We are a toy brand that has its products built under contract. We want a transforming dinosaur race car, including for children who can only work a toy through one large external switch.

1. Volume is 200,000 a year.
2. On smooth indoor floors it drives by itself at 0.2 m/s or more. When blocked it finds a new way without help.
3. While running it rears up from car to standing dinosaur and folds back, over and over, each full cycle within 15 s. Head, jaw, arms and tail move with it. It has lights and sound.
4. As a car it fits within 230 x 125 x 110 mm (length, width, height). Standing, it is no higher than 190 mm.
5. It weighs no more than 450 g with cells.
6. It runs at 4.5 V on replaceable AA cells (IEC LR6, up to 14.5 x 50.5 mm) for 3 hours of play. The cells can be reached only with a tool.
7. It takes the 3.5 mm mono plug of an external switch, on a lead long enough to follow it. Letting go of that switch stops everything at once and draws no current. The toy then stays in its pose and does not drop onto fingers. It also has its own on/off switch.
8. As a car it carries a child's hand, 50 N down on the rear deck.
9. Head, jaw, arms and tail each withstand 0.34 N m (EN 71-1).
10. A child who holds or forces the body or the tail while it runs must not damage the drive. It must work again by itself within a cycle.
11. Reversed cells, a short or a blocked drive must not overheat it.
12. The running gear arrives protected and unable to turn in the pack.
13. Colours must not wear off in play and must match from batch to batch.

## Design

## What the brief fixes

4.5 V from AA cells means three in series. The hard cases are a 50 N hand on the folded toy, a child pushing the reared body against the drive, and 0.34 N m on a limb. The toy has to steer itself out of trouble and also lift itself, and both must stop dead when one switch opens.

## Main choices

| Choice | Taken | Alternative | Why the alternative loses |
|---|---|---|---|
| Finding a new way | Two driven wheels in a free turntable | Bumper contacts and a reversing motor | Reversing would also run the lift backwards, and backing straight up does not steer |
| Lift | Crank in a slotted lever | Toothed sector on the torso | It must reverse at each end, so it needs its own motor and end switches. 68° in 8 s is 1.4 rpm, about 3,700:1 against 1,037:1 for the crank |
| Cells | Across the car | Lengthwise | The bay grows from 44 to about 55 mm long, pushing the turntable 11 mm forward, where it carries less of the weight |

One size 130 motor drives everything and never reverses.

## Driving and turning away

The turntable is 37 mm across and stands 76 mm ahead of the rear axle. Its two 18 mm wheels are 25 mm apart. An upright shaft drives them through a crown gear. When the car is blocked, the pinion on that shaft carries the whole turntable round until the wheels can roll again, so no sensor is needed.

Only the drive wheels have soft treads. The four road wheels are hard and turn freely, so they skid sideways when the turntable swings the toy.

## Rearing up without reversing

The torso, with deck and head, turns about the rear axle. The crank's throw is 14 mm and its axis is 25.0 mm from the axle, so the lever swings 2 × asin(14/25.0) = 68°. The rise takes the long 248° of crank turn, about 8 s. The return takes 112°, under 4 s.

| Output | Ratio | Speed | Needs | Has |
|---|---|---|---|---|
| Drive wheels | 3.6 × 3 × 1.8 = 19.4 | 5,200/19.4 = 267 rpm | 6 mN m (estimate) | 1 mN m × 19.4 × 0.9³ = 14 mN m |
| Crank | 3.6 × 30 × 3.2 × 3 = 1,037 | 5.0 rpm | 40 mN m (estimate) | clutch slips near 100, motor stalls near 170 (estimates) |

The worm's lead angle is atan(1.57/18.85) = 4.8°, low enough that the torso should not drive it back. The toy should therefore hold its pose when the switch opens.

## A child who pushes back

A face ratchet sits between the last gear and the crank. Its spring is squeezed 3.5 mm at 3.9 N/mm, so it presses with 14 N.

At both ends of the lift the force on the crank pin points at the crank's axis, and the ratchet feels nothing. Those are the two poses a child grabs. So the lift lever drives the torso through a nose on a springy leaf, which jumps out of a notch. It should let go at about 0.5 N m downward and 0.22 N m upward. The downward figure puts 500/20.8 = 24 N on the crank pin. Ramps lead the nose back in on the next cycle.

The tail has its own spring detent, set for about 0.05 N m.

## Limbs from one rod, legs from gravity

A rod is pinned to the gearbox near the rear axle and to the head. As the torso rises, the rod slides forward inside it. This tilts the head down 36° against the torso and turns forks for jaw, arms and tail. The jaw opens about 22°, the arms stay nearly level, and the tail turns 91° against the deck.

Each leg hangs on a hip. A skid on it rides on a ledge of the chassis lid and keeps the front wheel on the floor, while the wheelbase closes from 130 to 73 mm. A peg in an arc slot limits the swing.

## The hand on the deck

In car form a foot of the torso comes down on the lid, so a hand ahead of the rear axle does not load the crank. Behind the axle only the toy's own weight, about 3.3 N, holds the front down, so a 50 N hand a few millimetres back tips the whole toy up. The rear axle, and with it the torso's hinge, must move back about 32 mm, under the deck's rear edge. At 68° the toy would then stand 32 × sin 68° = 30 mm higher, about 196 mm against the 190 allowed, so the lift, the legs and the place where the lamp wires leave the lid have to be worked out anew, with a smaller angle. If the two mudguards carry the whole deck load, each takes 25 N at 9.4 mm from the torso wall. The root is 31 × 2.1 mm, so the stress is 235/22.8 = 10 MPa.

## Materials and processes at 200,000 a year

| Pieces | Material | Process | What it asks of the shape |
|---|---|---|---|
| Body, chassis, torso, gearbox, head, legs | ABS, coloured through | Injection moulding | Walls near 1.4 mm, draft, halves split at the middle |
| Windows, mouth, lenses, fins | Clear red ABS | Injection moulding | Seats for cementing; the mouth is screwed |
| Tyres, drive wheels, transit cup | PP | Injection moulding | Tread notches open to the ends |
| Treads | TPE | Injection moulding | Bore 2.5% small, stretched on |
| Layshaft gear, crowns, worm wheel, crank gear, turntable, rod, levers | Acetal | Injection moulding | Gates off the thrust faces |
| Pinions, idler, crank | PA6 | Injection moulding | They run against acetal, so no gear meets its own plastic |
| Worm | Brass | Turning | One chucking from bar |
| Shafts and pins | Steel wire | Cold heading | Knurls or flats where parts are pressed on |
| Springs | Spring steel | Coiling | Closed ends |
| Battery contacts | Spring steel | Stamping | Ribs stop the cells before the legs take a set |

Moulded-in colour answers the demand on wear. Bought parts include the motor, speaker, slide switch, lamps, screws, clips, and the lead with its socket.

## Switches, wires and protection

Plus goes first through a polarity MOSFET and a 0.75 A resettable fuse on the board. It then runs through the slide switch and out along the lead to the external switch. Both must be closed, so an open switch leaves motor and sound without supply. The sound chip reads motor current and cuts the motor after 2 s above 0.35 A.

The wires of the head and side lamps leave the lid 4 mm from the torso's axis, where they move least. A cable tie inside takes the pull on the lead.

## Assembly and service

Turntable, gears, clutch and motor go into one gearbox half, and the other half closes them in. The gearbox drops into the chassis and the lid is screwed on. The crank is then pressed on from outside, against an anvil that reaches through the lid. Lift lever, torso halves and rod follow, then head, arms, deck with tail, and each leg with its rear wheel. Cells, cover and transit cup come last.

The cover has two hooks and one captive screw. The transit cup is pushed over the turntable's guard ring. The treads stand in two windows of its floor, which stop the turntable from swivelling.

## Check against the brief

The model that follows lacks the six changes called for in this text, and all six hold up its release.

| Need | Verdict |
|---|---|
| 200,000 a year | Tooling suits it; not costed |
| 0.2 m/s | Met on 4.5 V at rated load: 267/60 × 0.0565 = 0.25 m/s; not shown as the cells run down, see the trade-offs |
| Finds a new way | To be tested |
| Cycle within 15 s, limbs moving | Met on 4.5 V at rated load: 12 s; open on used cells for the same reason |
| Lights and sound | Met: four lamps and a speaker |
| Car 230 × 125 × 110 mm | Met: about 206 × 112 × 96. With the axle moved back, the rear tyres reach 32 + 22.5 − 39.3 = 15 mm past the spoiler, so about 221 long |
| Standing 190 mm | About 166 as drawn; open again once the axle moves back, until the smaller angle is set |
| 450 g | Estimate 340 g with cells; to be weighed |
| 4.5 V, AA, tool access | Voltage and tool access met: three cells behind a screwed cover. Fit not shown: the thickest cells have only 0.1 mm to spare between cover and contacts, before moulding tolerances. These have to be worked out, and the bay deepened if they use it up |
| 3 hours | 0.4 A × 3 h = 1.2 Ah; to be tested |
| External switch stops all, no current | Current cut by the circuit; how far motor and car then run on is to be tested. The lead ends in a 3.5 mm mono socket, and the toy has its own slide switch. Lead length missed: it is only about 0.34 m. It must be longer; trials must show how long, without holding the toy back or looping round a child's neck |
| Holds its pose | To be tested |
| 50 N on the deck | Missed behind the rear axle, where the toy tips up; elsewhere mudguards 10 MPa, whole path to be tested |
| 0.34 N m on limbs | Missed on paper at jaw and arms; head and tail to be tested |
| Forced body or tail | To be tested |
| Reversed cells, short, blocked drive | To be tested |
| Protected in transit | Partly met: the cup covers the running gear and stops the turntable, but the wheels can still spin. The cup's windows must be short enough to pinch the treads; grip and dents are to be tested |
| Colours | Wear met, moulded in; batch matching to be tested |

The weakest places are the seats on the flatted 3 mm pins of jaw and arms. At 0.34 N m the edges of the flats press on the ABS with roughly 80 MPa at the jaw and 60 MPa at an arm, and ABS yields near 45. The jaw's lever inside the neck takes the whole twist on about 4 mm of tight seat, so it is loaded harder still. The seats must be over 80/45 = 1.8 times as long at the jaw and 60/45 = 1.3 times at an arm; the lever's, and that of the chest, which holds the arms' pin on an equally short seat, have to be worked out, and the jaw may get wider.

Other trade-offs:
- The guard ring and the turntable's cover clear the floor by only 2 mm, so carpet is out.
- On tired cells the stall current may fall to about 0.35 A, right at the cut-off. A blocked motor could then stay on and heat up, so the sound chip must also cut it at low cell voltage; the limit is to be tested and may cost running time.
- The motor stalls at twice its rated torque. At rated load, about 4.05 V, or 1.35 V a cell, therefore already brings the toy down to 0.2 m/s and 15 s a cycle. The real load has to be worked out, and the motor or the gearing changed if it is not well below the rated one.
- The body's detent lets go at less than half the torque upward that it takes downward.
- Nothing runs unless an external switch is plugged in. For children without one, the slide switch must have a third position that closes the circuit without the lead. In the position for the external switch, pulling out the plug then still stops the toy.

design.py (build123d, millimetres) builds the pieces and their assembly, and ends with product, the parts list, where each made piece names the folder of its shop programs. Its other words: bodies: what moves as one, the first standing still; joins: how the copies of a body hold; joints: a tree, each at 0 in the pose drawn; loose: taken away before the rest moves; flexible: thin and springy; stops: copies that meet at the end of a range; loops: pins that close a linkage; couples: gears, screws, belts and cables; followers: pushed along until they touch; rolls: how it runs on the floor; cables: drawn only; order: each copy with the way it comes from, and how far; show: about six seconds of the product at work; set: formed after fitting; along: threaded on before the wire is fixed; yearly: how many are made in a year; spec: the ratings, loads, sizes and flows of such a product; drives: what moves each axis. Part 1 of 4:

FILE: design.py
"""Self-transforming dinosaur race car with a lead for an external switch.

One motor drives a bump-and-go turntable and, through a worm and a slip clutch, a crank whose slotted lever rears the torso up about the rear axle.
A rod inside the torso nods the head and swings jaw, arms and tail; the legs hang on the hips and draw the front wheels back.
x is forward, y left, z up, with the rear axle at x = 0. Side pieces are drawn in (x, z) and rise outward by w.
"""
import cmath
import math
from functools import cache

from build123d import *


# ---------------------------------------------------------------- general sizes
WALL = 1.4
DRAFT = 0.8
GRIP, STRETCH = 0.01, 0.025  # press fits as shares of the diameter: a pin in plastic, under the knurl that holds it, and a soft tread on its wheel
PLAY, GEAR_PLAY = 0.2, 0.15  # running fits, on the diameter
SCREW_D, SCREW_L, DECK_SCREW_L, SCREW_HEAD = 2.3, 6, 8, (4.4, 1.9)  # thread-forming pan head screws, each two diameters deep in its boss
PILOT, PILOT_DEPTH, THROUGH, BOSS, WELL, WELL_OUT, SEAT = 1.8, 5.6, 2.6, 4.7, 5, 7.6, 1.3
SHAFT_D, AXLE_D, CRANK_SHAFT_D = 2, 3, 4
NECK_FLATS, SHOULDER_FLATS = (4, 2.2), (2.2, 2.2)  # two flats on the jaw's 3 mm pin and four on the arms', which clock what is pressed on
LED_D = 3  # 3 mm leaded lamp

# ---------------------------------------------------------------- axes, as (x, z)
WHEEL_R, WHEELBASE = 22.5, 130
REAR_AXLE, FRONT_AXLE = (0, WHEEL_R), (WHEELBASE, WHEEL_R)
HIP, SHOULDER, NECK, TAIL_PIVOT = (45, 40), (82, 36), (112, 46), (-3, 78.6)
LIFT, HIP_SWING, NOD, GAPE, ARM_SWING, TAIL_SWING, ROD_SWING = 68, 91, 37, 59, 67, 92, 69
ANCHOR, HEAD_PIN = (-9, 32), (100, 66)  # the rod's two eyes
ARM_PEG, JAW_PEG, TAIL_PEG, PEG_D = (73, 45.5), (102, 57), (-10.5, 70.4), 3  # the rod's pegs
ROD_W, ROD_T, ROD_WIDTH, ROD_NECK_W, TRUSS_W = 14, 2.6, 6, 13, 17.5
ROD_BELLY = [(38, 36.2), (56, 37.2, 20), (72, 38.9), (72, 47.2), (49, 46.8), (45, 42.4, 1), (38, 41)]
ROD_NECK = [(69.5, 38.6, 0.5), (81, 40.7, 20), (90.5, 41.4, 6), (96, 47.2, 6), (105, 52.5, 8), (103.6, 66, 1), (96.6, 66, 1), (96.2, 59.4, 3), (86, 52.2, 20), (78, 48, 12), (69.5, 47.2, 0.5)]
ANCHOR_EYE_W, HEAD_EYE_W, CHEEK_BOSS_W, ROD_GUIDE = (13.7, 20.8), 4.6, 16.9, (0, 16, 64, 65.4)  # where the long eyes end, and the torso's rib beside the rod
SLEEVE_D, FORK_T, PRONG = 5.6, 2.6, 1.8

# ---------------------------------------------------------------- gear train
FINE, COARSE, SLACK = 0.5, 0.7, 0.1  # modules, and what is added to each centre distance
PINION, LAY_TEETH, CROWN_TEETH, AXLE_TEETH, WORM_TEETH, IDLER_TEETH, CRANK_TEETH = 10, 36, 30, 18, 30, 32, 30
PINION_L, WORM_D, WORM_L, WORM_X = 4.5, 6, 9, -11
WORM_BORE, WORM_KNURL = 2.01, (2.025, 2.5)  # the reamed worm slides on the wire, and is tight only on a short raised knurl of this diameter and length
LAY_Z, LAY_FROM, LAY_TO, LAY_GEAR_X = 29.5, -20.5, 69.5, 52.8
MOTOR_X, MOTOR_Z = 48, LAY_Z + FINE * (PINION + LAY_TEETH) / 2 + SLACK
MOTOR_SIZE, MOTOR_WIRES = (20, 15, 25), (26, 47.7)  # size 130 can; where its leads leave the gearbox
TURN_X, TURN_R, DRIVE_R, DRIVE_Y, DRIVE_B = 76, 18.5, 9, 12.5, 3
TURN_FOOT, TURN_TOP, TURN_WALL, TURN_NECK_D, TURN_NECK = 4.6, 19.7, 1.2, 6, (21, 24.9)
TURN_SCREW, TURN_POST = 11.5, -9.5
UPRIGHT_Z, CROWN_BACK, STUD_D, STUD_Z = (10.6, 32), -1.85, 4.6, 33.5  # the stud holds the upright shaft's top bearing
CRANK_THROW, CRANK_BEARING, CRANK_PIN_D, CRANK_HUB_D, CRANK_W = 14, 72, 4.6, 9, (19.2, 21.8, 25.3)
RATCHET_W, RATCHET_H, RATCHET_R, RATCHET_TEETH, CRANK_GEAR_W = 8, 0.8, 2.8, 8, 4.8
SPRING_WIRE, SPRING_D, SPRING_FREE, SPRING_FITTED, SPRING_COILS = 0.7, 7, 10, 6.5, 2.5  # 3.9 N/mm: it presses with 14 N
CRANK_SHAFT_W, COLLAR_T, ANVIL_D = (-9.5, 16.5), 1.4, 3
GEARBOX_W, GEARBOX_WALL = 11.5, 1.3
GEARBOX = [(-18, 24.3, 2), (58, 24.3, 1), (62, 23.3, 1), (87, 23.3, 1.5), (87, 30, 1.5), (71.8, 30, 0.6), (71.5, 34.6, 1.5), (67, 34.6, 1), (65, 42, 3),
           (50, 50.3, 3), (24, 50.3, 2), (17, 60.2, 8), (-21.5, 59.9, 7), (-22.3, 28, 2)]
GEARBOX_SCREWS, GEARBOX_WEBS, GEARBOX_LUG = [(-17, 54.8), (62, 37), (17.7, 34.3)], (143, 15), (56.5, -15)  # the first two bosses have a web to the wall, at these bearings
GEARBOX_PEGS, SPIGOT_D, SPIGOT_L = (10, 44), 4, 1  # the chassis' pegs in the gearbox floor; the spigots that align two halves at their screws

# ---------------------------------------------------------------- lift lever and its detent in the torso
LEVER_W, LEVER_BACK, LEVER_HALF, LEVER_REACH = (22.2, 27), 25.6, 4.5, 40.6
EYE_D, EYE_W, JOGGLE_R, EAR_W = 7, (26.35, 28.6), 8.4, 30.3
LEAF_R, LEAF_T, DETENT_BEARING, DETENT_R, DETENT_RISE = 40.8, 2.2, 66, 43.2, 1.6
DETENT_FLANKS, DETENT_RAMP = (55, 32), 18  # degrees: the nose's flanks, toward the leaf's root and away from it; the length of each lead-in ramp
NOSE_TOE_R = 40.5  # the nose's underside rises to this radius, so that it has room to give over the lid's rear edge
FINGER, FINGER_T = [(40.7, 2), (41.5, 12.5)], 1.3  # the finger beyond the nose: radius and degrees past the nose's tip at each end, and its thickness
UP_STOP = (-23, -21, 10)  # the rib that lands on the lid just past full lift: from x to x as it then stands, and its height

# ---------------------------------------------------------------- chassis
FLOOR_Z, BOX_Z, BOX_X, BOX_Y = 8, 6.2, (4.2, 54.2), 29.5
CHASSIS = [(-27.5, 26.2, 3), (BOX_X[0], 26.2, 0), (BOX_X[0], BOX_Y, 0.6), (BOX_X[1], BOX_Y, 0.6), (BOX_X[1], 27.6, 0), (69.3, 27.6, 3.5), (69.3, 23.6, 0), (84, 23.6, 20), (102.3, 20.5, 3.8)]
SEAM = [(-60, 38.5), (-17, 38.5), (-15.4, WHEEL_R), (3.2, WHEEL_R), (3.6, 23.8), (54.6, 23.8), (55, WHEEL_R), (69.6, WHEEL_R), (71, 12.5), (140, 12.5)]
UNDERSIDE = [(-28, 39.5), (-25.5, 27, 6), (-7, FLOOR_Z, 3), (110, FLOOR_Z)]
CHASSIS_SCREWS = [(-19.5, 21.3, 36), (65.5, 23.8, 16), (98.3, 16.5, 10.3)]  # x, y and the height of the head's seat
RING_R, RING_LIP, RING_Z, CUP_R, CUP_Z = 23, 16.8, 2.1, 24.3, (0, 7.8)
CUP_TIGHT, CUP_WALL = 0.4, 0.9  # the thin cup is stretched over the ring by this much
CELL_X, CELL_PITCH, CELL_Z, CELL_L, CELL_NUB = 27.7, 14.7, 14.85, 50.3, 1.2  # three AA cells, IEC LR6
BAY_X, BAY_Y, ROOF_Z = (5.6, 49.8), 27.4, 22.4
COVER_X, COVER_Y, COVER_SCREW = (5.4, 53), 28.2, -2
TAB_Y, TAB_B, TAB_HOOK, COVER_RIB = 22, 7, 2.8, (25.9, 27.1, 10.6)  # the cover's hooks, and its two ribs from y to y and up to z
CAPTIVE_D, CAPTIVE_L, CAPTIVE_WAIST, NUT, NUT_Z = 2.5, 6, (1.9, 3), (5, 2), 10.4  # M2.5 captive screw, ISO 4032 nut across flats and high
NUT_POCKET, NUT_RIB = 4.2, (1, 4.65)  # deeper than the screw can push the nut; a crush rib on each flat grips even the smallest nut: its diameter, and across the ribs
CELL_STOP, CELL_STOP_RIB = 0.35, (3, 4.4, 12.4)  # how far a cell can shift; its stop ribs from x to x beside it, and down to z
CONTACT_T, CONTACT_B, CONTACT_PEGS, CONTACT_PEG_D, CONTACT_WIRE = 0.2, 5, (22.3, 18.5), 2, 14.5
CONTACT_HOLE, STAKE_HEAD = 2.15, (3.2, 0.7)
CONTACT_BEND, CONTACT_K, CONTACT_LEG, CONTACT_TOE, CONTACT_FOLD, CONTACT_KICK = 0.9, 0.5, 5.7, 3, 100, 32  # radius, neutral line, straights and angles
SWITCH_AT, SWITCH_Z, SWITCH_TRAVEL, SWITCH_SIZE = (-1, 16.5), 11.5, 2.5, (6, 12.5, 5.5)
SOUND_SLOTS, SOUND_Y = [(1.4, 5), (-1.6, 7), (-4.6, 9)], -14
REAR_LENS, REAR_LAMP, REAR_PANEL = (-20.5, 4.5, 34), (-10, 0, 18.5), (-8.8, -15.5, 19)  # the lens: its middle, length and width; the panel: from x to x, and half its width
LEAD_D, LEAD_HOLE, LEAD_COLLAR_Z = 3, (59.3, 20.6), 13.4
LEAD_CHANNEL = (53.2, 54.2, -11, 16, 12.5)  # the rib behind which the lead's cores cross the floor
LOOM_HOLE, LOOM_HOLE_D, LOOM_CLIP = (2.6, 20.5), 5, (15, 35)
LID_Z, HUMP_Y, BUSTLE = 25.6, (-18.5, 13.3), (-13.5, 49)
HUMP = [(-27.2, 20), (-26.6, 50, 2), (-22, 62, 7), (18.5, 62.2, 9), (25.5, 52.3, 2), (51, 52.3, 4), (67.2, 43.3, 4), (69, 36.5, 1), (73.2, 36.5, 2), (73.5, 31.9, 0.1), (88.9, 31.9, 2), (89.3, 12)]
GEARBOX_HOLDS = [(0, 60.15), (83, 30.1)]
LEDGE_Y, SKID, SKID_D, BRACKET_L = (18.9, 24), (99.5, 18.5), 4, 8.5  # the cam ledge on the lid and the skid on each leg's bracket
BOARD_AT, BOARD_SIZE, BOARD_W, BOARD_HOLES = (35, 37), (36, 21, 1.2), 13, [(-12.5, -7.3), (12.5, -7.3)]
PAD_PITCH = 3.6  # each pair of wire pads: the first pad's place on the board, and the bearing of the second
BOARD_PADS = {"supply": (-8.1, -8.3, 0), "switch": (-1.8, -8.3, 0), "rear lamp": (4.5, -8.3, 0), "head lamp": (-1.8, -5, 0), "right lamp": (4.5, -5, 0), "left lamp": (4.5, -1.7, 0),
              "lead": (12, -2.2, 0), "motor": (-15.9, 4.8, 90), "speaker": (-15.9, -2.4, 90)}
SPEAKER_AT, SPEAKER_D, MAGNET_D = (-11, 35.8), 27, 13

# ---------------------------------------------------------------- wheels
FRONT_TYRE, REAR_TYRE = (37, 16), (31, 17)  # inner face and width
FRONT_SLEEVE, REAR_SLEEVE, TYRE_EYE = (38.7, 47.8), (30.5, 41.5), 3  # each tyre's running sleeve from w to w, and its outer radius
HUB_R, SPOKES = 14.4, 7
HUB_SEAT, HUB_LEGS, HUB_LEG, HUB_BARB = 3.8, 3, (6.5, 4, 1.1), 0.6  # how deep a hub sits in its tyre; its snap legs, their length, width and thickness, and their barb
TREAD_BAND, LUGS, TREAD_RIBS = 5, 20, 60
STUB_L, STUB_HEAD = 16, (5.5, 1.3)
AXLE_CLIP, COVER_CLIP, AXLE_END = (2.5, 6, 0.4), (1.9, 4.5, 0.5), 1.6  # E-clips to GB/T 896 and DIN 6799: groove, outside, thickness; the axle's length beyond its clips
AXLE_NECK = (2.5, 24.75, 26.2)  # the grooves in which chassis and lid hold the rear axle: diameter, and from y to y

# ---------------------------------------------------------------- torso
TORSO_W, NECK_W = 28.6, 18.5
TORSO = [(0, [(-30, 5, 1), (70.8, 5, 1), (70.8, 52, 3), (64, 68.6, 2), (52, 70.6, 6), (-30, 70.6, 1)]),
         (16, [(-30, 5, 1), (70.4, 5, 1), (70.4, 52, 3), (63.6, 68.3, 2), (52, 70.3, 6), (-30, 70.3, 1)]),
         (TORSO_W, [(-30, 5, 1), (64, 5, 1), (64, 51, 3), (52.5, 67.3, 2), (44, 69, 6), (-30, 69, 1)])]
THROAT = [(58, 5, 1), (92, 5, 1), (96, 34.5, 1), (109, 37, 3), (122, 44, 5), (116, 53, 5), (98, 61, 3), (91.5, 61, 2), (83, 53, 3), (58, 53, 1)]
SPINE = [(55, 46, 1), (77, 46, 1), (76.5, 53.6, 1), (72.3, 54, 1), (71.5, 61, 8), (67.5, 66.6, 5), (55, 67.6, 1)]
SPINE_RIBS = [((69.6, 57.5), 5), ((68.1, 61.7), 30), ((64.8, 64.4), 70)]  # place and bearing
TORSO_FOOT = [(37, 29.3, 0.5), (38.5, 27.4, 0.5), (46, 27.4, 0.5), (47.5, 29.3, 0.5)]  # rests on the lid in car form, so that a hand's weight spares the crank
TORSO_EDGE = [(3.8, 18.7, 3.7), (3.8, 26.2, 0.4), (24, 26.2, 4), (32, 29.3, 4), *TORSO_FOOT, (69, 29.3, 2), (76, 30.5, 2), (130, 30.5), (130, 80), (-20.5, 80), (-20.5, 49.3, 1), (-13, 47, 2), (-3.2, 18.7, 3.7)]
SHOULDER_PANEL = [(56.5, 64.3, 0.6), (63, 65.3, 0.6), (68, 54, 0.6), (65, 52, 0.6)]
TORSO_SCREWS = [(46.2, 63.3), (97.3, 39)]
MUDGUARD, MUDGUARD_Z, MUDGUARD_W, DECK_SCREW = (-20, 11), (49.4, 51.2), 44, (-5, 38)
HIP_D, HIP_W, HIP_LAMP = 5.6, 36, (9, -45)  # the lamp's radius and bearing from the hip
HIP_STOP, HIP_STOP_D, HIP_PADS, HIP_PLAY = (16, 25), 5, (12.5, 140, 215), 0.1  # radius and bearings of the peg that ends a leg's swing, and of its rubbing pads
CHEST, CHEST_W = [(84.2, 37.6, 0.5), (91, 35.5, 3), (97, 32.8, 3), (105, 32.8, 3), (111, 27.5, 2), (108, 22.5, 2), (96.5, 23.6, 2), (91, 32.8, 2), (84.2, 34.2, 0.5)], 12.5
ARM = [(75.3, 36.5, 4.5), (83, 28, 9), (95, 19.5, 5), (110, 27.6, 6), (116, 28.6, 2), (122.5, 27.3, 0.5), (119.5, 31.6, 0.4), (122, 33.4, 2), (126.5, 33, 0.5), (122, 36.6, 3), (118, 36.4, 0.4),
       (119.5, 39.6, 1.5), (123.5, 41, 0.5), (117, 42.2, 3), (110, 34.2, 4), (97.5, 30.3, 2), (90, 39, 9), (81.5, 43, 4.5)]
ARM_W, ARM_SPLAY, SHOULDER_PIN_W = 20.5, 0.17, 23.6
ARM_LINE, ARM_SCALES = [SHOULDER, (87.5, 31.5), (95.8, 25.3), (110, 31), (115.5, 34)], 1.9  # the arm's middle line, and the pitch of the scales along it

# ---------------------------------------------------------------- deck, spoiler, tail
DECK_Z, DECK_SLOT, TAIL_EAR = 77.2, (-11.1, 7.5, 10.5), (10.6, 12.8)
DECK = [(46, [(-32.4, 30.7, 2), (50, 30.7, 2), (57, 17, 2)]), (66, [(-32, 30.4, 2), (49.6, 30.4, 2), (56.6, 16.8, 2)]), (72, [(-27.6, 30.3, 2), (47.5, 30.3, 2), (56.3, 16.6, 2)]),
        (75, [(-25.3, 29.3, 2), (41.5, 29.3, 2), (51.5, 15.6, 2)]), (DECK_Z, [(-23.4, 22, 2), (22, 17, 2), (45.5, 12, 2)])]
DECK_EDGE = [(-60, 61), (-32.6, 61), (-30, 57.8), (-23.8, 53.2), (17.2, 51.5), (21.5, 56), (32, 60), (49, 69.3), (57.5, 71.3), (100, 71.3)]
FENDER = [(46, [(-24.2, 47.3, 1), (20.4, 47.3, 1), (26, 27, 1)]), (64, [(-21.3, 46.7, 1), (20, 46.7, 1), (25.6, 27, 1)]), (66.8, [(-20.8, 42, 1), (19.8, 41, 1), (25.3, 27, 1)]), (68.6, [(-20.4, 33, 1), (20, 32, 1), (24.6, 26, 1)])]
SCOOP = [(-24, 75, 39.5), (-14, 73.8, 39.2), (-4, 71.3, 38.6), (6, 66.5, 37.5)]  # x, top, outer y
FENDER_RING, FENDER_LINES = (17, 36.2), [[(-13, 43.4), (-1, 43.8), (3.8, 43.4), (6.2, 40.6)], [(-4.5, 45.2), (8, 45.2)], [(6.5, 33.3), (14.6, 35)], [(18.4, 38), (19.4, 39.8)]]  # seen from above
STAY_W, PLATE_W, STAY_Z, STAY_TAB = (22.6, 24.6), (36, 37.8), 77, (-14, 2)
STAY = [(-19.7, STAY_Z), (STAY_TAB[0], STAY_Z), (STAY_TAB[0], 73.6, 0.5), (STAY_TAB[1], 73.6, 0.5), (STAY_TAB[1], STAY_Z), (9, STAY_Z), (8.6, 78, 0.5), (-1, 80.6, 6), (-5.5, 84.4, 1), (-23.5, 84.4, 0.5), (-19.7, 80, 3)]
END_PLATE = [(-39.3, 92, 3), (-35.5, 96.2, 3.5), (-9.5, 95, 11), (-0.8, 83.4, 1.2), (-34, 83.4, 3)]
TAIL = [(-16, 82.6, 9.4), (-5, 85.7, 9.9), (6, 87.2, 10.3), (17, 87.3, 10.5), (28, 86.2, 10.5), (39, 83.8, 10.3), (50, 80.4, 10), (61, 76, 9.4), (72, 70.6, 8.4)]  # x, top, half width
TAIL_EDGE = [(-50, 77.5), (46, 77.5), (51, 76.3), (58, 73), (63, 69.4), (72, 68.2), (110, 68.2)]
TAIL_WALL, TAIL_CHEEK_Y, TAIL_BOSS_D, TAIL_FORK_Y, TAIL_FORK_R, TAIL_RIDGE = 1.8, (7.15, 9.7), 5.2, (3.75, 7.15), 13, 0.6
TAIL_SPRING_WIRE, TAIL_SPRING_D, TAIL_SPRING_FREE, TAIL_SPRING_COILS = 0.6, 5.4, 17, 6  # 2 N/mm: it presses with 12 N
TAIL_STOP = [(-22, 76), (-19, 80.6, 3), (-14, 83.2, 4), (-11.3, 83.5, 0.3), (-11.1, 76)]  # the fairing behind the tail, against which it stops
PIPES, PIPE_D, PIPE_Z, PIPE_SWEEP = (11, 19, 27), 5.2, 80.3, 55
TAIL_SEAMS, TAIL_PAD, TAIL_BULKHEAD = [(13.5, 9.1), (44, 12)], (59, 68, 3.6), 40  # x and half width of each seam; the pad near the tip; x of the cross wall
PIPE_ROW = (6.5, 35, 9.9)  # from x to x the flank is cut upright under the stubs, at this y

# ---------------------------------------------------------------- head
SKULL = [(88, 27.3, 58, 21.5, 77, 80), (98, 27.3, 58, 22, 73, 77.7), (108, 27.3, 57, 22.3, 68.7, 76), (118, 27.3, 56, 22.5, 65.3, 73.2), (128, 27.2, 54, 22, 62, 69.8),
         (138, 26.3, 49, 19, 58.6, 65.6), (148, 23.5, 45.5, 16, 54.3, 60), (158, 18.5, 42, 12, 49, 53.2), (168, 11, 38, 7, 42.5, 44.5)]  # x, half width, cheek height, edge y and z, crown
BROW = [(129.6, (25, 50), (20.6, 60), (14, 63)), (131, (25.6, 50), (23, 62.6), (14, 64.6)), (139, (24.8, 46.5), (20.8, 59.4), (12, 61.5)), (148, (22.2, 43.6), (17.9, 55.2), (10, 57.2)),
        (158, (17.2, 40.5), (13.6, 49.6), (7, 51.2)), (162.5, (12.6, 40.2), (9.2, 44.9), (5, 46.5))]  # x, and the foot, ridge and inner edge over each eye as (y, z)
NAPE = [(30, [(76.5, 26.8, 2), (104, 26.8, 1)]), (57, [(77.5, 26.3, 2), (104, 26.3, 1)]), (61.5, [(79.5, 22, 2), (104, 21.3, 1)]), (73.3, [(86.3, 20.5, 2), (101, 17.5, 1)]), (75.4, [(87.6, 14, 2), (100.5, 10.5, 1)])]
SKULL_EDGE = [(40, 50), (77, 50), (85, 42.8), (95, 42.8), (104.8, 54.2, 5), (120, 54.9), (134, 40.5), (150, 42.3), (160, 38), (167, 36), (200, 36)]
SKULL_WINDOW = [(114, 6, 2), (105.5, 9.5, 2), (105.5, 16.5, 2), (123, 18.5, 2), (129, 10, 3), (142.5, 8, 2)]
CHEEK_FACET, EYE_PANEL = [(88, 56.7), (93.9, 56.7), (102, 70.4), (88, 78)], [(134.6, 22.4), (148, 18.4), (158, 14.1), (158, 30), (134.6, 30)]
SKULL_FLANGE, NAPE_NOTCH, HEAD_SCREWS, HEAD_LAMP = 1.2, (19.5, 54.4), (148, 9), (140, 0, 44.5)
MOUTH = [(90, 20.6), (138, 20.6, 20), (151, 18, 15), (159.5, 12.5, 8), (163, 5, 5)]
MOUTH_TOP = [(60, 68.6), (102.5, 68.6), (120, 56), (134, 47), (150, 45.5), (165, 41.6), (200, 41.6)]
PALATE_Z, GULLET_Z, GULLET_X = 39.5, 30, (114, 130)
FANGS = [(137.5, 18.6, 5), (142.5, 17.7, 4), (147.5, 16.6, 5.5), (152, 14.9, 4), (156, 12.4, 5), (159, 8.7, 3.5), (160.7, 3, 4.5)]  # x, y, length
JAW = [(95, 26.3), (137, 26.3, 25), (152, 22, 20), (162, 14, 10), (165.5, 5, 8)]
JAW_Z, JAW_BOSS_R, JAW_BOSS_W, JAW_ARM = (21.6, 35.3), 7.5, 26.9, 3
JAW_TEETH = [(139, 23.2), (145, 21.8), (150.5, 19.7), (155, 16.8), (159, 13), (161.7, 8), (163, 2.7)]

# ---------------------------------------------------------------- legs
LEG_W, LEG_T, NOSE_BEND = 32.5, 1.5, (143, 0.36)  # the plate's outer face and thickness; where and how steeply it turns in at the nose
THIGH_TILT, WINDOW_DEPTH = -0.06, 1.2
THIGH = [(28, [(31.2, 18.3, 2.5), (49, 16.8, 2.5), (71.8, 27.7, 8), (71.8, 46, 8), (46, 59, 2), (31, 57.5, 2)]),
         (38, [(31.4, 18.5, 2.5), (49, 17, 2.5), (71.5, 27.9, 8), (71.5, 45.8, 8), (45.9, 58.7, 2), (31.2, 57.3, 2)]),
         (45, [(31.6, 18.8, 2.5), (48.8, 17.4, 2.5), (70.6, 28.3, 7), (70.6, 45.2, 7), (43.8, 55.3, 2), (31.5, 53, 2)]),
         (53, [(31.9, 28, 2), (41.3, 24.6, 2), (66, 30.3, 2), (66, 44.6, 2), (41, 51.1, 2), (32.1, 47.8, 2)])]
WINDOW = [(33.9, 29.7, 1), (41.8, 26.8, 1), (63.5, 32.1, 1), (63.5, 43.3, 1), (40.9, 48.8, 1), (34.2, 46.4, 1)]
HEEL = [(27.5, 23.7, 2), (38, 23, 2), (38, 52, 2), (28, 53.5, 2), (25.8, 38, 8)]
CREST = [(28, [(31.6, 50, 2), (35.9, 66.7, 2), (53.7, 71.2, 2), (57.3, 61.7, 3), (66.5, 51, 2), (58, 44, 2)]),
         (LEG_W + 0.3, [(31.8, 50, 2), (36, 66.6, 2), (53.5, 71, 2), (57.1, 61.6, 3), (66.2, 51, 2), (58, 44.2, 2)]),
         (39.5, [(32.3, 50, 2), (36.6, 66.1, 2), (47.8, 69.3, 2), (51.2, 60.8, 3), (59.5, 51, 2), (56, 45, 2)])]
SLIT = [(49.3, 67.8, 0.4), (52.5, 60.9, 1), (57.6, 54.6, 0.4), (61, 54.6, 0.4), (55.5, 61.3, 1), (52.4, 68.4, 0.4)]
SLIT_RIBS = ((54.6, 60.3), 1.5, 5)  # the first rib, their pitch and number
THIGH_LINES = [[(40, 51.5), (44.5, 57.3)], [(38.4, 52.2), (41.4, 56)], [(46.3, 55.3), (48.5, 53.4), (52.2, 52.5), (58, 49.8), (62.7, 47.2)]]
WING_CREASE, HEADLIGHT = [(100, 45.2), (106.8, 43.4), (110.5, 40.6)], [(140.5, 49.4, 0.5), (150, 45.4, 6), (156.5, 43.4, 0.5), (156.5, 56), (140.5, 56)]
WAIST = [(58, 27.3, 2), (80, 18, 2), (99, 28, 2), (99, 42, 2), (79, 55.2, 30), (58, 46, 2)]
SHIN = [(74.3, 26, 6), (79, 17, 4), (94, 13.6, 6), (112, 14, 2), (120, 41, 2), (106, 48, 14), (95, 45.3, 10), (77.3, 41.8, 3.5)]
WING = [(90, 20, 41, 47.5), (100, 16.3, 49.3, 48.5), (110, 15.2, 53.6, 49), (120, 15.5, 55, 49), (130, 16.5, 54, 49), (140, 17.8, 51.3, 49), (150, 18.8, 47.8, 48.6), (160, 20, 43.3, 47.6), (170, 22, 37, 46)]  # x, bottom, top, w
NOSE = [(168, 12), (164, 30, 25), (158, 44, 12), (142, 52.5)]
NOSE_STEPS = [(8, 0), (22.8, 0), (24.3, 3.4), (31, 3.8), (36, 0.4), (41, 0), (60, 5)]  # height, and how far the nose lies back there
MIRROR = [(107.3, 48), (111, 62.6, 1), (116, 62.8, 1), (117.2, 58, 0.6), (127, 56.3, 0.8), (129.3, 48)]
SAILS = [[(60, 44), (62, 51.5, 1), (86, 56.8, 45), (103, 47.5, 1), (103, 42)], [(113, 48), (114, 62, 1), (128, 60.6, 22), (141, 49.5, 1), (141, 46)]]
ARCH, ARCH_R, SHIN_W = (128.8, WHEEL_R), 24.8, 50
LEG_SCREWS, BRACKET_W = [(44, 24), (90, 21.5), (110, 47), (155, 38.5)], 19.5
LENS, LENS_R, LENS_PEGS, FIN_DISC_W, FIN_W = (92.3, 30), 12.2, [(88, 37.5), (84, 27)], 52.4, (54, 55.4)
FIN = [(87, 35.6, 1.5), (97.5, 10.3, 2.5), (124.5, 17.5, 9), (126.5, 27.2, 5), (104, 31.2, 40)]
FIN_PANEL = [(89, 33.3, 0.8), (96.3, 14.8, 3), (121.5, 19.8, 3), (117.5, 26, 6)]

SIDE = Location(Plane.XZ)  # stands a side piece up; its w then points to the right (-y)
FAR = 150


# ---------------------------------------------------------------- shapes that all pieces use
def rim(points, radii):
    """A closed wire through the points, its corners rounded as far as the sides allow."""
    n = len(points)
    ways = [((points[i - 1] - p).normalized(), (points[(i + 1) % n] - p).normalized()) for i, p in enumerate(points)]
    halves = [math.acos(max(-1, min(1, u.dot(v)))) / 2 for u, v in ways]
    wanted = [r / math.tan(h) for r, h in zip(radii, halves)]
    room = [min(1, 0.95 * (points[(i + 1) % n] - p).length / (wanted[i] + wanted[(i + 1) % n] or 1e-9)) for i, p in enumerate(points)]
    cuts = [t * min(room[i - 1], room[i]) for i, t in enumerate(wanted)]
    edges = []
    for i, (p, (u, v), h, t) in enumerate(zip(points, ways, halves, cuts)):
        if t:
            edges.append(Edge.make_three_point_arc(p + u * t, p + (u + v).normalized() * t * (1 - math.sin(h)) / math.cos(h), p + v * t))
        k = (i + 1) % n
        edges.append(Edge.make_line(p + v * t, points[k] + ways[k][0] * cuts[k]))
    return Wire(edges)


def radii(outline):
    return [p[2] if len(p) > 2 else 0 for p in outline]


def flat(outline, z=0.0, tilt=0.0, about=0.0):
    """An outline of (x, y, corner radius) at height z; it rises by tilt for each mm beyond x = about."""
    return rim([Vector(p[0], p[1], z + tilt * (p[0] - about)) for p in outline], radii(outline))


def station(outline, x):
    """An outline of (y, z, corner radius) across x."""
    return rim([Vector(x, p[0], p[1]) for p in outline], radii(outline))


def inset(outline, by):
    """The outline with each side moved inward."""
    spots = [complex(*p[:2]) for p in outline]
    turn = math.copysign(1, sum((a.conjugate() * b).imag for a, b in zip(spots, spots[1:] + spots[:1])))
    moved = []
    for i, (p, r) in enumerate(zip(spots, radii(outline))):
        u, v = p - spots[i - 1], spots[(i + 1) % len(spots)] - p
        u, v = u / abs(u), v / abs(v)
        bend = u.conjugate() * v
        q = p + 1j * turn * by * (u + v) / (1 + bend.real)
        moved.append((q.real, q.imag, r and max(r - by * math.copysign(1, bend.imag * turn), 0.2)))
    return moved


def both(half):
    """An outline that is symmetric about y = 0, from its left half."""
    return [*half, *((p[0], -p[1], *p[2:]) for p in half[::-1])]


def oblong(x0, x1, y0, y1, r=0.0):
    return [(x0, y0, r), (x1, y0, r), (x1, y1, r), (x0, y1, r)]


def around(at, length, width, r=0.0):
    return oblong(at[0] - length / 2, at[0] + length / 2, at[1] - width / 2, at[1] + width / 2, r)


def gripping(d):
    """The hole into which a pin is pressed."""
    return d * (1 - GRIP)


def lean(height, draft=DRAFT):
    return abs(height) * math.tan(math.radians(draft))


def prism(outline, z0, z1, draft=DRAFT, tilt=0.0, about=0.0):
    """The outline at z0, narrowing by the draft toward z1."""
    if not draft:
        return Solid.extrude(Face(flat(outline, z0, tilt, about)), (0, 0, z1 - z0))
    return Solid.make_loft([flat(outline, z0, tilt, about), flat(inset(outline, lean(z1 - z0, draft)), z1, tilt, about)], True)


def block(x0, x1, y0, y1, z0, z1):
    return Solid.make_box(abs(x1 - x0), abs(y1 - y0), abs(z1 - z0), Plane((min(x0, x1), min(y0, y1), min(z0, z1))))


def post(at, d, z0, z1, draft=DRAFT):
    """A round post, or the pin that cores a hole: d across at z0, narrowing by the draft toward z1."""
    plane = Plane((at[0], at[1], z0), x_dir=(1, 0, 0), z_dir=(0, 0, z1 - z0))
    return Solid.make_cone(d / 2, d / 2 - lean(z1 - z0, draft), abs(z1 - z0), plane) if draft else Solid.make_cylinder(d / 2, abs(z1 - z0), plane)


def bore(at, d, z0, z1):
    return post(at, d, z0, z1, 0)


def pilot(at, z0, z1):
    """The cored hole for a screw, from its mouth at z0."""
    return post(at, PILOT + 0.04, z0, z1, 0.55)


def lead_in(d, z, way, at=(0, 0)):
    """The chamfer at a hole's mouth."""
    return post(at, d + 0.6, z, z + way * 0.4, 40)


def flatted(at, flats, z0, z1, draft=0.0):
    """The hole into which a 3 mm pin with flats is pressed; it widens by the draft toward z1."""
    return shared(post(at, gripping(AXLE_D), z0, z1, -draft), prism(around(at, *map(gripping, flats)), z0, z1, -draft))


def spigot_joint(at, left):
    """Where a screw joins two halves: what the right one gains (its spigot) and what each loses."""
    if left:
        return [], [bore(at, THROUGH, -1, SPIGOT_L + SEAT + 1), bore(at, SPIGOT_D + 0.1, -1, SPIGOT_L), lead_in(SPIGOT_D + 0.1, 0, 1, at)]
    return [post(at, SPIGOT_D + 0.02, 0.1, 0.1 - SPIGOT_L, 2)], [pilot(at, -SPIGOT_L, PILOT_DEPTH)]


def ring(at, outside, inside, z0, z1):
    return bore(at, outside, z0, z1).cut(bore(at, inside, z0, z1))


def rod_between(a, b, d):
    return Solid.make_cylinder(d / 2, (Vector(b) - Vector(a)).length, Plane(a, z_dir=Vector(b) - Vector(a)))


def cross_pin(at, d, y0, y1):
    return rod_between((at[0], y0, at[1]), (at[0], y1, at[1]), d)


def across(profile, y0=-FAR, y1=FAR):
    """A profile of (x, z, corner radius), drawn along y."""
    return Solid.extrude(Face(rim([Vector(p[0], y0, p[1]) for p in profile], radii(profile))), (0, y1 - y0, 0))


def under(line, shift=0.0, y0=-FAR, y1=FAR):
    """All that lies under a line of (x, z)."""
    return across([*((p[0], p[1] + shift, *p[2:]) for p in line), (line[-1][0], -FAR), (line[0][0], -FAR)], y0, y1)


def mound(rings, wall=0.0, tilts=None, about=0.0):
    """A faceted solid through (height, outline) rings; with a wall, the room inside it."""
    return Solid.make_loft([flat(inset(o, wall), z - wall, t, about) for (z, o), t in zip(rings, tilts or [0] * len(rings))], True)


def pad(outline, z0, z1, edge):
    """The rings of a drafted pad whose top edge is rounded off."""
    return [(z0, outline), *((z1 - edge * drop, inset(outline, lean(z1 - z0) + edge * step)) for drop, step in ((1, 0), (0.3, 0.3), (0, 1)))]


def flowing(stations, wall=0.0):
    """A smooth solid through (x, outline) stations; with a wall, the room inside it."""
    return Solid.make_loft([station(inset(o, wall), x) for x, o in stations])


def joined(*shapes):
    return shapes[0].fuse(*shapes[1:])


def shared(a, b):
    """What two shapes have in common."""
    return Compound((a & b).solids())


def polar(r, angle, about=(0, 0)):
    return about[0] + r * math.cos(math.radians(angle)), about[1] + r * math.sin(math.radians(angle))


def bearing(a, b):
    return math.degrees(math.atan2(b[1] - a[1], b[0] - a[0]))


def meet(a, ra, b, rb):
    """The point ra from a and rb from b, left of the way from a to b."""
    d = math.dist(a, b)
    return polar(ra, bearing(a, b) + math.degrees(math.acos((ra * ra + d * d - rb * rb) / (2 * ra * d))), a)


def band(line, width, r=4.0):
    """The outline of a strip along a line, with round ends."""
    spots = [complex(*p) for p in line]
    ways = [(b - a) / abs(b - a) for a, b in zip(spots, spots[1:])]
    left, right = [], []
    for i, p in enumerate(spots):
        u, v = ways[max(i - 1, 0)], ways[min(i, len(ways) - 1)]
        bend, end = u.conjugate() * v, (i == len(ways)) - (i == 0)
        for side, way in ((left, 1), (right, -1)):
            q = p + (u * end + 1j * way * (u + v) / (1 + bend.real)) * width / 2
            side.append((q.real, q.imag, 0.47 * width if end else r + width / 2 * (1 - way * math.copysign(1, bend.imag))))
    return left + right[::-1]


def fork_slot(pivot, peg, nearest):
    """The outline of a lever's open slot, for a peg of the rod that comes that near to the pivot."""
    return band([polar(r, bearing(pivot, peg), pivot) for r in (nearest - 0.2, 30)], PEG_D + PLAY)


def other_side(piece):
    with BuildPart() as mirrored:
        mirror(piece, about=Plane.XY)
    return mirrored.part


# ---------------------------------------------------------------- places that follow from the sizes
CRANK = polar(CRANK_THROW / math.sin(math.radians(LIFT / 2)), CRANK_BEARING, REAR_AXLE)
SLOT_BEARING = CRANK_BEARING - LIFT / 2
CRANK_PIN = polar(CRANK_THROW, SLOT_BEARING - 90, CRANK)
WORM_WHEEL = (WORM_X, LAY_Z + (WORM_D + FINE * WORM_TEETH) / 2 + SLACK)
IDLER = meet(WORM_WHEEL, FINE * (PINION + IDLER_TEETH) / 2 + SLACK, CRANK, COARSE * (PINION + CRANK_TEETH) / 2 + SLACK)
LAMP = polar(*HIP_LAMP, HIP)
HIP_PEG = polar(*HIP_STOP, HIP)
STUB_W, ANCHOR_W, AXLE_CLIP_W = FRONT_SLEEVE[1] + PLAY, ANCHOR_EYE_W[1] + PLAY, REAR_SLEEVE[1] + PLAY  # where the pins' heads and the clips bear
FIRST_STAGE = LAY_TEETH / PINION
LIFT_RATIO = WORM_TEETH * IDLER_TEETH / PINION * CRANK_TEETH / PINION  # layshaft to crank


def skid_at(lift):
    """Where a leg's skid is when the torso has risen by that angle and the front wheel is still on the floor."""
    axle, hip, wheel = complex(*REAR_AXLE), complex(*HIP), complex(*FRONT_AXLE)
    risen = axle + (hip - axle) * cmath.rect(1, math.radians(lift))
    leg = cmath.rect(abs(wheel - hip), -math.asin((risen.imag - WHEEL_R) / abs(wheel - hip)))
    return risen + (complex(*SKID) - hip) * leg / (wheel - hip)


def ledge(lift):
    """The point of the lid's ledge on which the skid then bears."""
    way = skid_at(lift + 0.01) - skid_at(lift)
    spot = skid_at(lift) + 1j * way / abs(way) * (SKID_D / 2 + 0.02)
    return spot.real, spot.imag


# ---------------------------------------------------------------- legs
def plate_line(shift=0.0):
    """The face between a leg's plate and its shell, as (x, w)."""
    x, slope = NOSE_BEND
    return [(0, LEG_W + shift), (x, LEG_W + shift, 60), (x + 60, LEG_W + shift - 60 * slope)]


def plate_face(x):
    return LEG_W - max(0, x - NOSE_BEND[0]) * NOSE_BEND[1]


def crest(wall=0.0):
    return mound(CREST, wall)


@cache
def front_wing(wall=0.0):
    wing = flowing([(x, [(low - 0.7, 18), (low, w - 0.4, 3), (top - 1.6, w, 4), (top + 0.5, 18)]) for x, low, top, w in WING], wall)
    steps = [(z, back) for z, back in NOSE_STEPS] if not wall else [(8, 3.8), (32, 3.8), (38, 0.4), (41, 0.2), (60, 5)]
    plans = [(z, inset([(60, 12), *((p[0] - back, *p[1:]) for p in NOSE), (60, NOSE[-1][1])], wall)) for z, back in steps]
    return shared(wing, Solid.make_loft([rim([Vector(p[0], z, p[1]) for p in plan], radii(plan)) for z, plan in plans], True))


@cache
def leg_body(wall=0.0):
    """Thigh, waist, shin and front wing as one solid; with a wall, the room inside them."""
    return joined(mound(THIGH, wall, [0, 0, 0, THIGH_TILT], HIP[0]), mound(pad(HEEL, 28, 46.5, 1), wall), crest(wall),
                  mound(pad(WAIST, 28, 43.5, 1.2), wall), mound(pad(SHIN, 28, SHIN_W, 1.6), wall), front_wing(wall))


def wheel_arch(wall=0.0):
    return post(ARCH, 2 * (ARCH_R + wall + 0.5), 60, 15)


def on_thigh(outline, low, high, draft=0.0):
    """A prism between two depths under the thigh's sloping top."""
    return prism(outline, THIGH[-1][0] + low, THIGH[-1][0] + high, draft, THIGH_TILT, HIP[0])


def slit_prism(gap=0.0):
    return prism(inset(SLIT, gap), LEG_W - 1, 41, 1.5)


def leg_seat(at):
    """The face on which a leg screw's head bears."""
    return plate_face(at[0] - 2.5) - LEG_T + 2.1


@cache
def make_leg_shell_right():
    room = leg_body(WALL).cut(wheel_arch(WALL), on_thigh(inset(WINDOW, -4), -2.3, 3))
    with BuildPart() as shell:
        add(leg_body())
        add(prism(MIRROR, 30, 36, 2))
        add([wheel_arch(), under(plate_line())], mode=Mode.SUBTRACT)
        # hollow, with four screw bosses
        bosses = [post(at, BOSS + 0.5, 56, leg_seat(at) + SEAT) for at in LEG_SCREWS]
        add(room.cut(*bosses), mode=Mode.SUBTRACT)
        add([pilot(at, leg_seat(at) + SEAT, leg_seat(at) + SEAT + 1.7 * PILOT_DEPTH) for at in LEG_SCREWS], mode=Mode.SUBTRACT)
        # window with its rebate, slit, and the holes for the round lens
        add([on_thigh(WINDOW, -WINDOW_DEPTH, 1), on_thigh(inset(WINDOW, 1), -3, 0), slit_prism(), *(bore(at, 2, SHIN_W - 3, SHIN_W + 1) for at in LENS_PEGS)], mode=Mode.SUBTRACT)
        # panel lines on the thigh's upper facets
        lines = [*(prism(band(line, 0.7), 38.5, 56, 0) for line in THIGH_LINES), ring((35.8, 53.6), 4, 2.6, 38.5, 56)]
        inner = mound(THIGH, 0.25, [0, 0, 0, THIGH_TILT], HIP[0])
        add([line.cut(inner, crest(-0.1)) for line in lines], mode=Mode.SUBTRACT)
        # the round lens' bezel, the crease over the shin and the headlight's recess
        add([ring(LENS, 2 * LENS_R + 1.8, 2 * LENS_R + 0.2, SHIN_W - 0.4, 56), prism(band(WING_CREASE, 0.7), SHIN_W - 0.3, 56, 0), prism(HEADLIGHT, 56, 35.5).cut(front_wing(0.3))], mode=Mode.SUBTRACT)
    return shell.part


def make_leg_shell_left():
    return other_side(make_leg_shell_right())


def plate_blank():
    return joined(leg_body(), prism(MIRROR, 30, 36, 2), *(prism(sail, 30, 36, 2) for sail in SAILS))


@cache
def make_leg_plate_right():
    inner = LEG_W - LEG_T
    with BuildPart() as plate:
        add(shared(plate_blank(), under(plate_line())))
        add(under(plate_line(-LEG_T)), mode=Mode.SUBTRACT)
        add([post(at, WELL_OUT - 0.3, plate_face(at[0] - 4) - LEG_T + 0.2, leg_seat(at) + SEAT) for at in LEG_SCREWS[:3]])
        nose = LEG_SCREWS[3]
        add(post(nose, WELL_OUT, 22, leg_seat(nose) + SEAT).cut(under(plate_line(-0.7))))
        # hip bearing, and the blind boss into which the front wheel's pin is pressed
        add([post(HIP, HIP_D + 3.2, inner + 0.5, HIP_W - HIP_PLAY), post(FRONT_AXLE, AXLE_D + 4.2, inner + 0.5, FRONT_SLEEVE[0] - PLAY)])
        # the bracket, whose round rear edge is the skid
        add([post(SKID, SKID_D + 2 * lean(inner + 0.5 - LEDGE_Y[1]), inner + 0.5, BRACKET_W), prism(band([SKID, polar(BRACKET_L, 22, SKID)], 1.7), inner + 0.5, BRACKET_W + 0.6)])
        chamfer(plate.faces().sort_by(Axis.Z)[0].edges(), 0.3)
        add(post(SKID, 1.9, LEG_W + 1, BRACKET_W + 1.3), mode=Mode.SUBTRACT)
        add([post(at, WELL + 0.3, 20, leg_seat(at), 0.6) for at in LEG_SCREWS] + [bore(at, THROUGH, 20, 40) for at in LEG_SCREWS], mode=Mode.SUBTRACT)
        add([post(HIP, HIP_D + PLAY, TORSO_W - 0.5, 40, 0.6), bore(FRONT_AXLE, gripping(AXLE_D), STUB_W - STUB_L, 40), lead_in(AXLE_D, FRONT_SLEEVE[0] - PLAY, -1, FRONT_AXLE)], mode=Mode.SUBTRACT)
        # the torso's peg ends the leg's swing both ways in this slot
        with BuildSketch(Plane.XY.offset(inner - 1)):
            SlotArc(Edge.make_three_point_arc(*(polar(HIP_STOP[0], HIP_STOP[1] + 0.3 + k * HIP_SWING / 2, HIP) for k in range(3))), HIP_STOP_D + PLAY)
        extrude(amount=LEG_T + 2, mode=Mode.SUBTRACT)
        # the lamp shines through an arc; two square holes and a ribbed arch face the head
        arc = band([polar(HIP_LAMP[0] + 0.2, HIP_LAMP[1] - 4 + k * (HIP_SWING + 8) / 4, HIP) for k in range(5)], LED_D + 1.4, 6)
        add([prism(arc, 30, 34, 0), *(prism(around(at, 4, 4, 0.3), 30, 34, 0) for at in ((119, 25), (138, 24)))], mode=Mode.SUBTRACT)
        fields = bore(FRONT_AXLE, 41, 20, 40).cut(block(100, 160, 0, 20.5, 20, 40), block(WHEELBASE - 0.7, WHEELBASE + 0.7, 0, 60, 20, 40), bore(FRONT_AXLE, 9, 20, 40))
        add([shared(sunk, under(plate_line(0.4 - LEG_T))) for sunk in (*fields.solids(), ring(FRONT_AXLE, 46, 44, 20, 40).cut(block(100, 160, -5, 25, 20, 40)))], mode=Mode.SUBTRACT)
    return plate.part


def make_leg_plate_left():
    return other_side(make_leg_plate_right())


@cache
def make_window_right():
    with BuildPart() as pane:
        add(on_thigh(inset(WINDOW, 0.05), -WINDOW_DEPTH, -0.2))
        ribs = [on_thigh(around((38.2 + 4.3 * k, 38), 0.8, 30), -0.5, 0.1) for k in range(6)]
        add([shared(rib, on_thigh(inset(WINDOW, 0.8), -1, 1)) for rib in ribs])
    return pane.part


def make_window_left():
    return other_side(make_window_right())

@cache
def make_slit_lens_right():
    with BuildPart() as lens:
        add(shared(slit_prism(0.04), crest()))
        first, pitch, count = SLIT_RIBS
        ribs = [band([polar(way * 3, 40, polar(k * pitch, -50, first)) for way in (1, -1)], 0.6) for k in range(count)]
        add([shared(shared(slit_prism(0.3), crest(-0.3)), prism(rib, LEG_W + 1, 41, 0)) for rib in ribs])
        add(block(40, 70, 45, 75, 20, LEG_W), mode=Mode.SUBTRACT)
    return lens.part


def make_slit_lens_left():
    return other_side(make_slit_lens_right())


def fin_blank(wall=0.0):
    return prism(inset(FIN, wall - 0.1), SHIN_W - 1, FIN_W[1] - wall, 1.2)


@cache
def make_fin_right():
    """A round lens, and on it the clear blade that reaches over the front wheel."""
    with BuildPart() as fin:
        add(block(0, FAR, 0, FAR, SHIN_W, FIN_DISC_W))
        add(bore(LENS, 2 * LENS_R - 3.4, FIN_DISC_W, FIN_DISC_W - 0.7), mode=Mode.SUBTRACT)
        add(fin_blank())
        add(joined(block(0, FAR, 0, FAR, FIN_W[0], FAR), post(LENS, 2 * LENS_R, FIN_W[0], SHIN_W)), mode=Mode.INTERSECT)
        add([prism(FIN_PANEL, FIN_W[1] - 0.1, FIN_W[1] + 0.5, 20), post((122, 22.8), 3.6, FIN_W[1] - 0.1, FIN_W[1] + 0.3, 20)])
        # cored from behind, with two pegs
        add(shared(fin_blank(SEAT), post(LENS, 2 * (LENS_R - SEAT), SHIN_W - 1, FIN_W[1])), mode=Mode.SUBTRACT)
        add([bore(at, 1.9, SHIN_W + 0.5, SHIN_W - 2) for at in LENS_PEGS])
    return fin.part


def make_fin_left():
    return other_side(make_fin_right())


# ---------------------------------------------------------------- deck, spoiler and tail
def symmetric(rings):
    return [(z, both(half)) for z, half in rings]


def deck_top(wall=0.0):
    return mound(symmetric(DECK), wall, [0, 0, -0.02, -0.04, 0])


def deck_fenders(wall=0.0):
    return mound(symmetric(FENDER), wall, [0, -0.04, -0.02, 0])


@cache
def deck_body(wall=0.0):
    scoops = flowing([(x, [(-y - 1.5, 56), (y + 1.5, 56), (y, top, 3), (-y, top, 3)]) for x, top, y in SCOOP], wall)
    ends = prism(oblong(-21.2 + wall, 5.5 - wall, -50, 50), 60 - wall, 80, 1.5)
    return joined(deck_top(wall), deck_fenders(wall), shared(scoops, ends))


def make_deck():
    x0, x1, half = DECK_SLOT
    with BuildPart() as deck:
        add(deck_body())
        for side in (1, -1):
            # the strake ahead of each fender, the spoiler's plinth and the tail's ear
            add(shared(across([(20, 50), (29.5, 50), (29.5, 62.3), (20, 59.3)]), prism(oblong(19, 29.4, side * 29.8, side * 33), 50, 64, 1.5)))
            add(prism(oblong(-20.6, 11, side * (STAY_W[0] - 1), side * (STAY_W[1] + 1), 1), 73, STAY_Z, 2))
            add(across([(TAIL_PIVOT[0] - 5, 76), (TAIL_PIVOT[0] - 2.6, TAIL_PIVOT[1] + 2.8, 2.6), (TAIL_PIVOT[0] + 2.6, TAIL_PIVOT[1] + 2.8, 2.6), (TAIL_PIVOT[0] + 5, 76)], *(side * y for y in TAIL_EAR)))
        add(shared(across(TAIL_STOP), prism(oblong(-23, x0 + 1, -9, 9), 75, 85, 3)))
        # hollow, with a ribbed boss over each mudguard
        spots = [(DECK_SCREW[0], side * DECK_SCREW[1]) for side in (1, -1)]
        stands = [s for at in spots for s in (post(at, BOSS + 0.6, 76, MUDGUARD_Z[1]), prism(around(at, 24, 1.6), 76, MUDGUARD_Z[1] + 0.05, 0.6))]
        add(under(DECK_EDGE), mode=Mode.SUBTRACT)
        add([deck_body(WALL), shared(across([(-19.8, 75), (-17.6, 79.4), (-13.1, 81.6), (-12.9, 75)]), prism(oblong(-23, x0, -7.4, 7.4), 75, 85, 3))], mode=Mode.SUBTRACT)
        add([shared(stand, joined(deck_body(WALL / 2), block(-20, 15, -45, 45, 45, 60))) for stand in stands])
        add([pilot(at, MUDGUARD_Z[1], 62) for at in spots], mode=Mode.SUBTRACT)
        add([block(x0, x1, -half, half, 70, 85), cross_pin(TAIL_PIVOT, SHAFT_D + PLAY, -14, 14)], mode=Mode.SUBTRACT)
        add([block(STAY_TAB[0] - 0.05, STAY_TAB[1] + 0.05, side * (STAY_W[0] - 0.05), side * (STAY_W[1] + 0.05), 72, 80) for side in (1, -1)], mode=Mode.SUBTRACT)
        # dimples, vents and panel lines
        marks = [m for side in (1, -1) for m in (bore((45.6, side * 25.3), 5, 68, 80), bore((49.6, side * 18.8), 5, 68, 80), prism([(26, side * 17), (42, side * 15.5), (29, side * 24.5)], 70, 80, 0),
                                                 block(15, 15.7, side * 11.5, side * 29, 70, 80))]
        add([mark.cut(deck_top(0.35)) for mark in marks], mode=Mode.SUBTRACT)
        for side in (1, -1):
            lines = [ring((FENDER_RING[0], side * FENDER_RING[1]), 4.6, 3.4, 62, 70), *(prism(band([(x, side * y) for x, y in line], 0.6, 1), 62, 70, 0) for line in FENDER_LINES)]
            add([line.cut(deck_fenders(0.3)) for line in lines], mode=Mode.SUBTRACT)
            y = (side * 45, side * 49)
            lines = [across(band([(-23, 59), (-6.3, 58.6)], 0.6), *y), across(band([(-23.5, 56), (-1.2, 55.2)], 0.6), *y), across(band([(8.7, 63), (10.5, 59.4)], 0.6), *y),
                     across(band([(12, 54.8), (12.6, 51)], 0.6), *y), cross_pin((11.2, 57), 5, *y).cut(cross_pin((11.2, 57), 3.8, -60, 60))]
            add([line.cut(deck_fenders(0.35)) for line in lines], mode=Mode.SUBTRACT)
    return deck.part


@cache
def make_spoiler_right():
    with BuildPart() as spoiler:
        add(prism(STAY, *STAY_W, 0))
        add(Solid.make_loft([flat(oblong(-29, -4.3, 82.7, 84.6, 0.4), STAY_W[0]), flat(oblong(-29, -4.3, 83.2, 85.2, 0.4), PLATE_W[0] + 0.5)], True))
        add(prism(END_PLATE, *PLATE_W, 0))
        chamfer(spoiler.faces().sort_by(Axis.Z)[-1].outer_wire().edges(), 0.5)
        add(prism([(-36.5, 91.2, 0.5), (-33, 85, 1.5), (-14.5, 85, 0.5), (-19, 91, 1.5)], PLATE_W[1] - 0.3, PLATE_W[1] + 1, 0), mode=Mode.SUBTRACT)
    return spoiler.part


def make_spoiler_left():
    return other_side(make_spoiler_right())


def arched(half, apex):
    """A section that is symmetric about y = 0 and closed by one arc under the apex."""
    return [*half, (0, apex, 200), *((-p[0], *p[1:]) for p in half[::-1])]


@cache
def tail_spine(wall=0.0):
    spine = flowing([(x, arched([(half + 0.12 * (top - 60) - 1.2, 58), (half - 1.2, top - 1.6, 2.4)], top + 1.2)) for x, top, half in TAIL], wall)
    ends = inset(both([(-14.8, 16, 1), (58, 16, 1), (71, 6.5, 3)]), wall)
    return shared(spine, prism(ends, 62, 92, 2))


def pipe_places():
    """The mouths of the three stubs on each flank; y runs along a stub, into the tail."""
    return [Pos(x, side * 14.3, PIPE_Z) * Rot(0, 0, side * -PIPE_SWEEP - 90) for x in PIPES for side in (1, -1)]


def tail_ridge(grow=0.0):
    """A ridge of 90 degrees down the tail's left cheek, over the pin"""
    x, y, half = TAIL_PIVOT[0], TAIL_CHEEK_Y[0], TAIL_RIDGE + 0.15 + grow
    return prism([(x - half - 0.3, y + 0.3), (x + half + 0.3, y + 0.3), (x + 0.15, y + 0.15 - half), (x - 0.15, y + 0.15 - half)], 90, 65, 0)


def make_tail():
    (x, z), (inside, outside) = TAIL_PIVOT, TAIL_CHEEK_Y
    stub = Solid.revolve(Face(flat([(0, -2), (PIPE_D / 2, -2, 1), (PIPE_D / 2, 10), (0, 10)])), 360, Axis.Y)
    with BuildPart() as tail:
        add([tail_spine(), shared(prism(oblong(*TAIL_PAD[:2], -TAIL_PAD[2], TAIL_PAD[2], 1), 70, 80, 3), tail_spine(-0.7))])
        add([under(TAIL_EDGE), *(block(PIPE_ROW[0], PIPE_ROW[1], side * PIPE_ROW[2], side * 20, 70, PIPE_Z) for side in (1, -1))], mode=Mode.SUBTRACT)
        add([place * stub for place in pipe_places()])
        add([tail_spine(TAIL_WALL), *(place * prism(oblong(-1, 1, 0, 9, 0.9), -4, 0.9) for place in pipe_places())], mode=Mode.SUBTRACT)
        # cheeks that take the pin, the ridge by which the lever drives, and an open root that clears lever and peg at any angle
        cheeks = [prism(oblong(-16, x + 3.5, side * inside, side * 13), 87, TAIL_EDGE[0][1], 0) for side in (1, -1)]
        bosses = [cross_pin(TAIL_PIVOT, TAIL_BOSS_D, side * inside, side * outside) for side in (1, -1)]
        add([*(shared(cheek, tail_spine(0.5)) for cheek in cheeks), *bosses])
        add([shared(tail_ridge(), tail_spine(0.5)).cut(under([(-20, z), (20, z)])), shared(tail_ridge(), cross_pin(TAIL_PIVOT, TAIL_BOSS_D, 0, 9))])
        root = x - TAIL_BOSS_D / 2
        add([across([(-30, 70), (root - 0.05, 70), (root - 0.05, z), (root + 0.1, 90), (-30, 90)]), block(-20, x - 0.4, TAIL_FORK_Y[0] - 1, inside, 80, 90)], mode=Mode.SUBTRACT)
        add(cross_pin(TAIL_PIVOT, gripping(SHAFT_D), -12, 12), mode=Mode.SUBTRACT)
        add(shared(prism(around((TAIL_BULKHEAD, 0), 1.3, 24), 87, TAIL_EDGE[0][1] + 0.2), tail_spine(TAIL_WALL / 2)))
        add([block(at, at + 1, -half, half, 70, 90).cut(tail_spine(0.3)) for at, half in TAIL_SEAMS], mode=Mode.SUBTRACT)
    return tail.part


def make_tail_lever():
    """The fork that the rod's peg turns. A spring on its spigot presses its groove onto the tail's ridge, which jumps out when the tail is forced."""
    way, (inside, outside) = bearing(TAIL_PIVOT, TAIL_PEG), TAIL_FORK_Y
    with BuildPart() as lever:
        add(shared(prism(band([TAIL_PIVOT, polar(15, way, TAIL_PIVOT)], PEG_D + PLAY + 2.8), -inside, -outside, 0), bore(TAIL_PIVOT, 2 * TAIL_FORK_R, 0, -10)))
        add(post(TAIL_PIVOT, TAIL_SPRING_D - 2 * TAIL_SPRING_WIRE - PLAY, -inside, outside - TAIL_RIDGE - 0.3, 0.55))
        add([prism(fork_slot(TAIL_PIVOT, TAIL_PEG, 4.6), 0, -10, 0), bore(TAIL_PIVOT, SHAFT_D + PLAY, -10, 10), SIDE.inverse() * tail_ridge(0.02)], mode=Mode.SUBTRACT)
    return lever.part
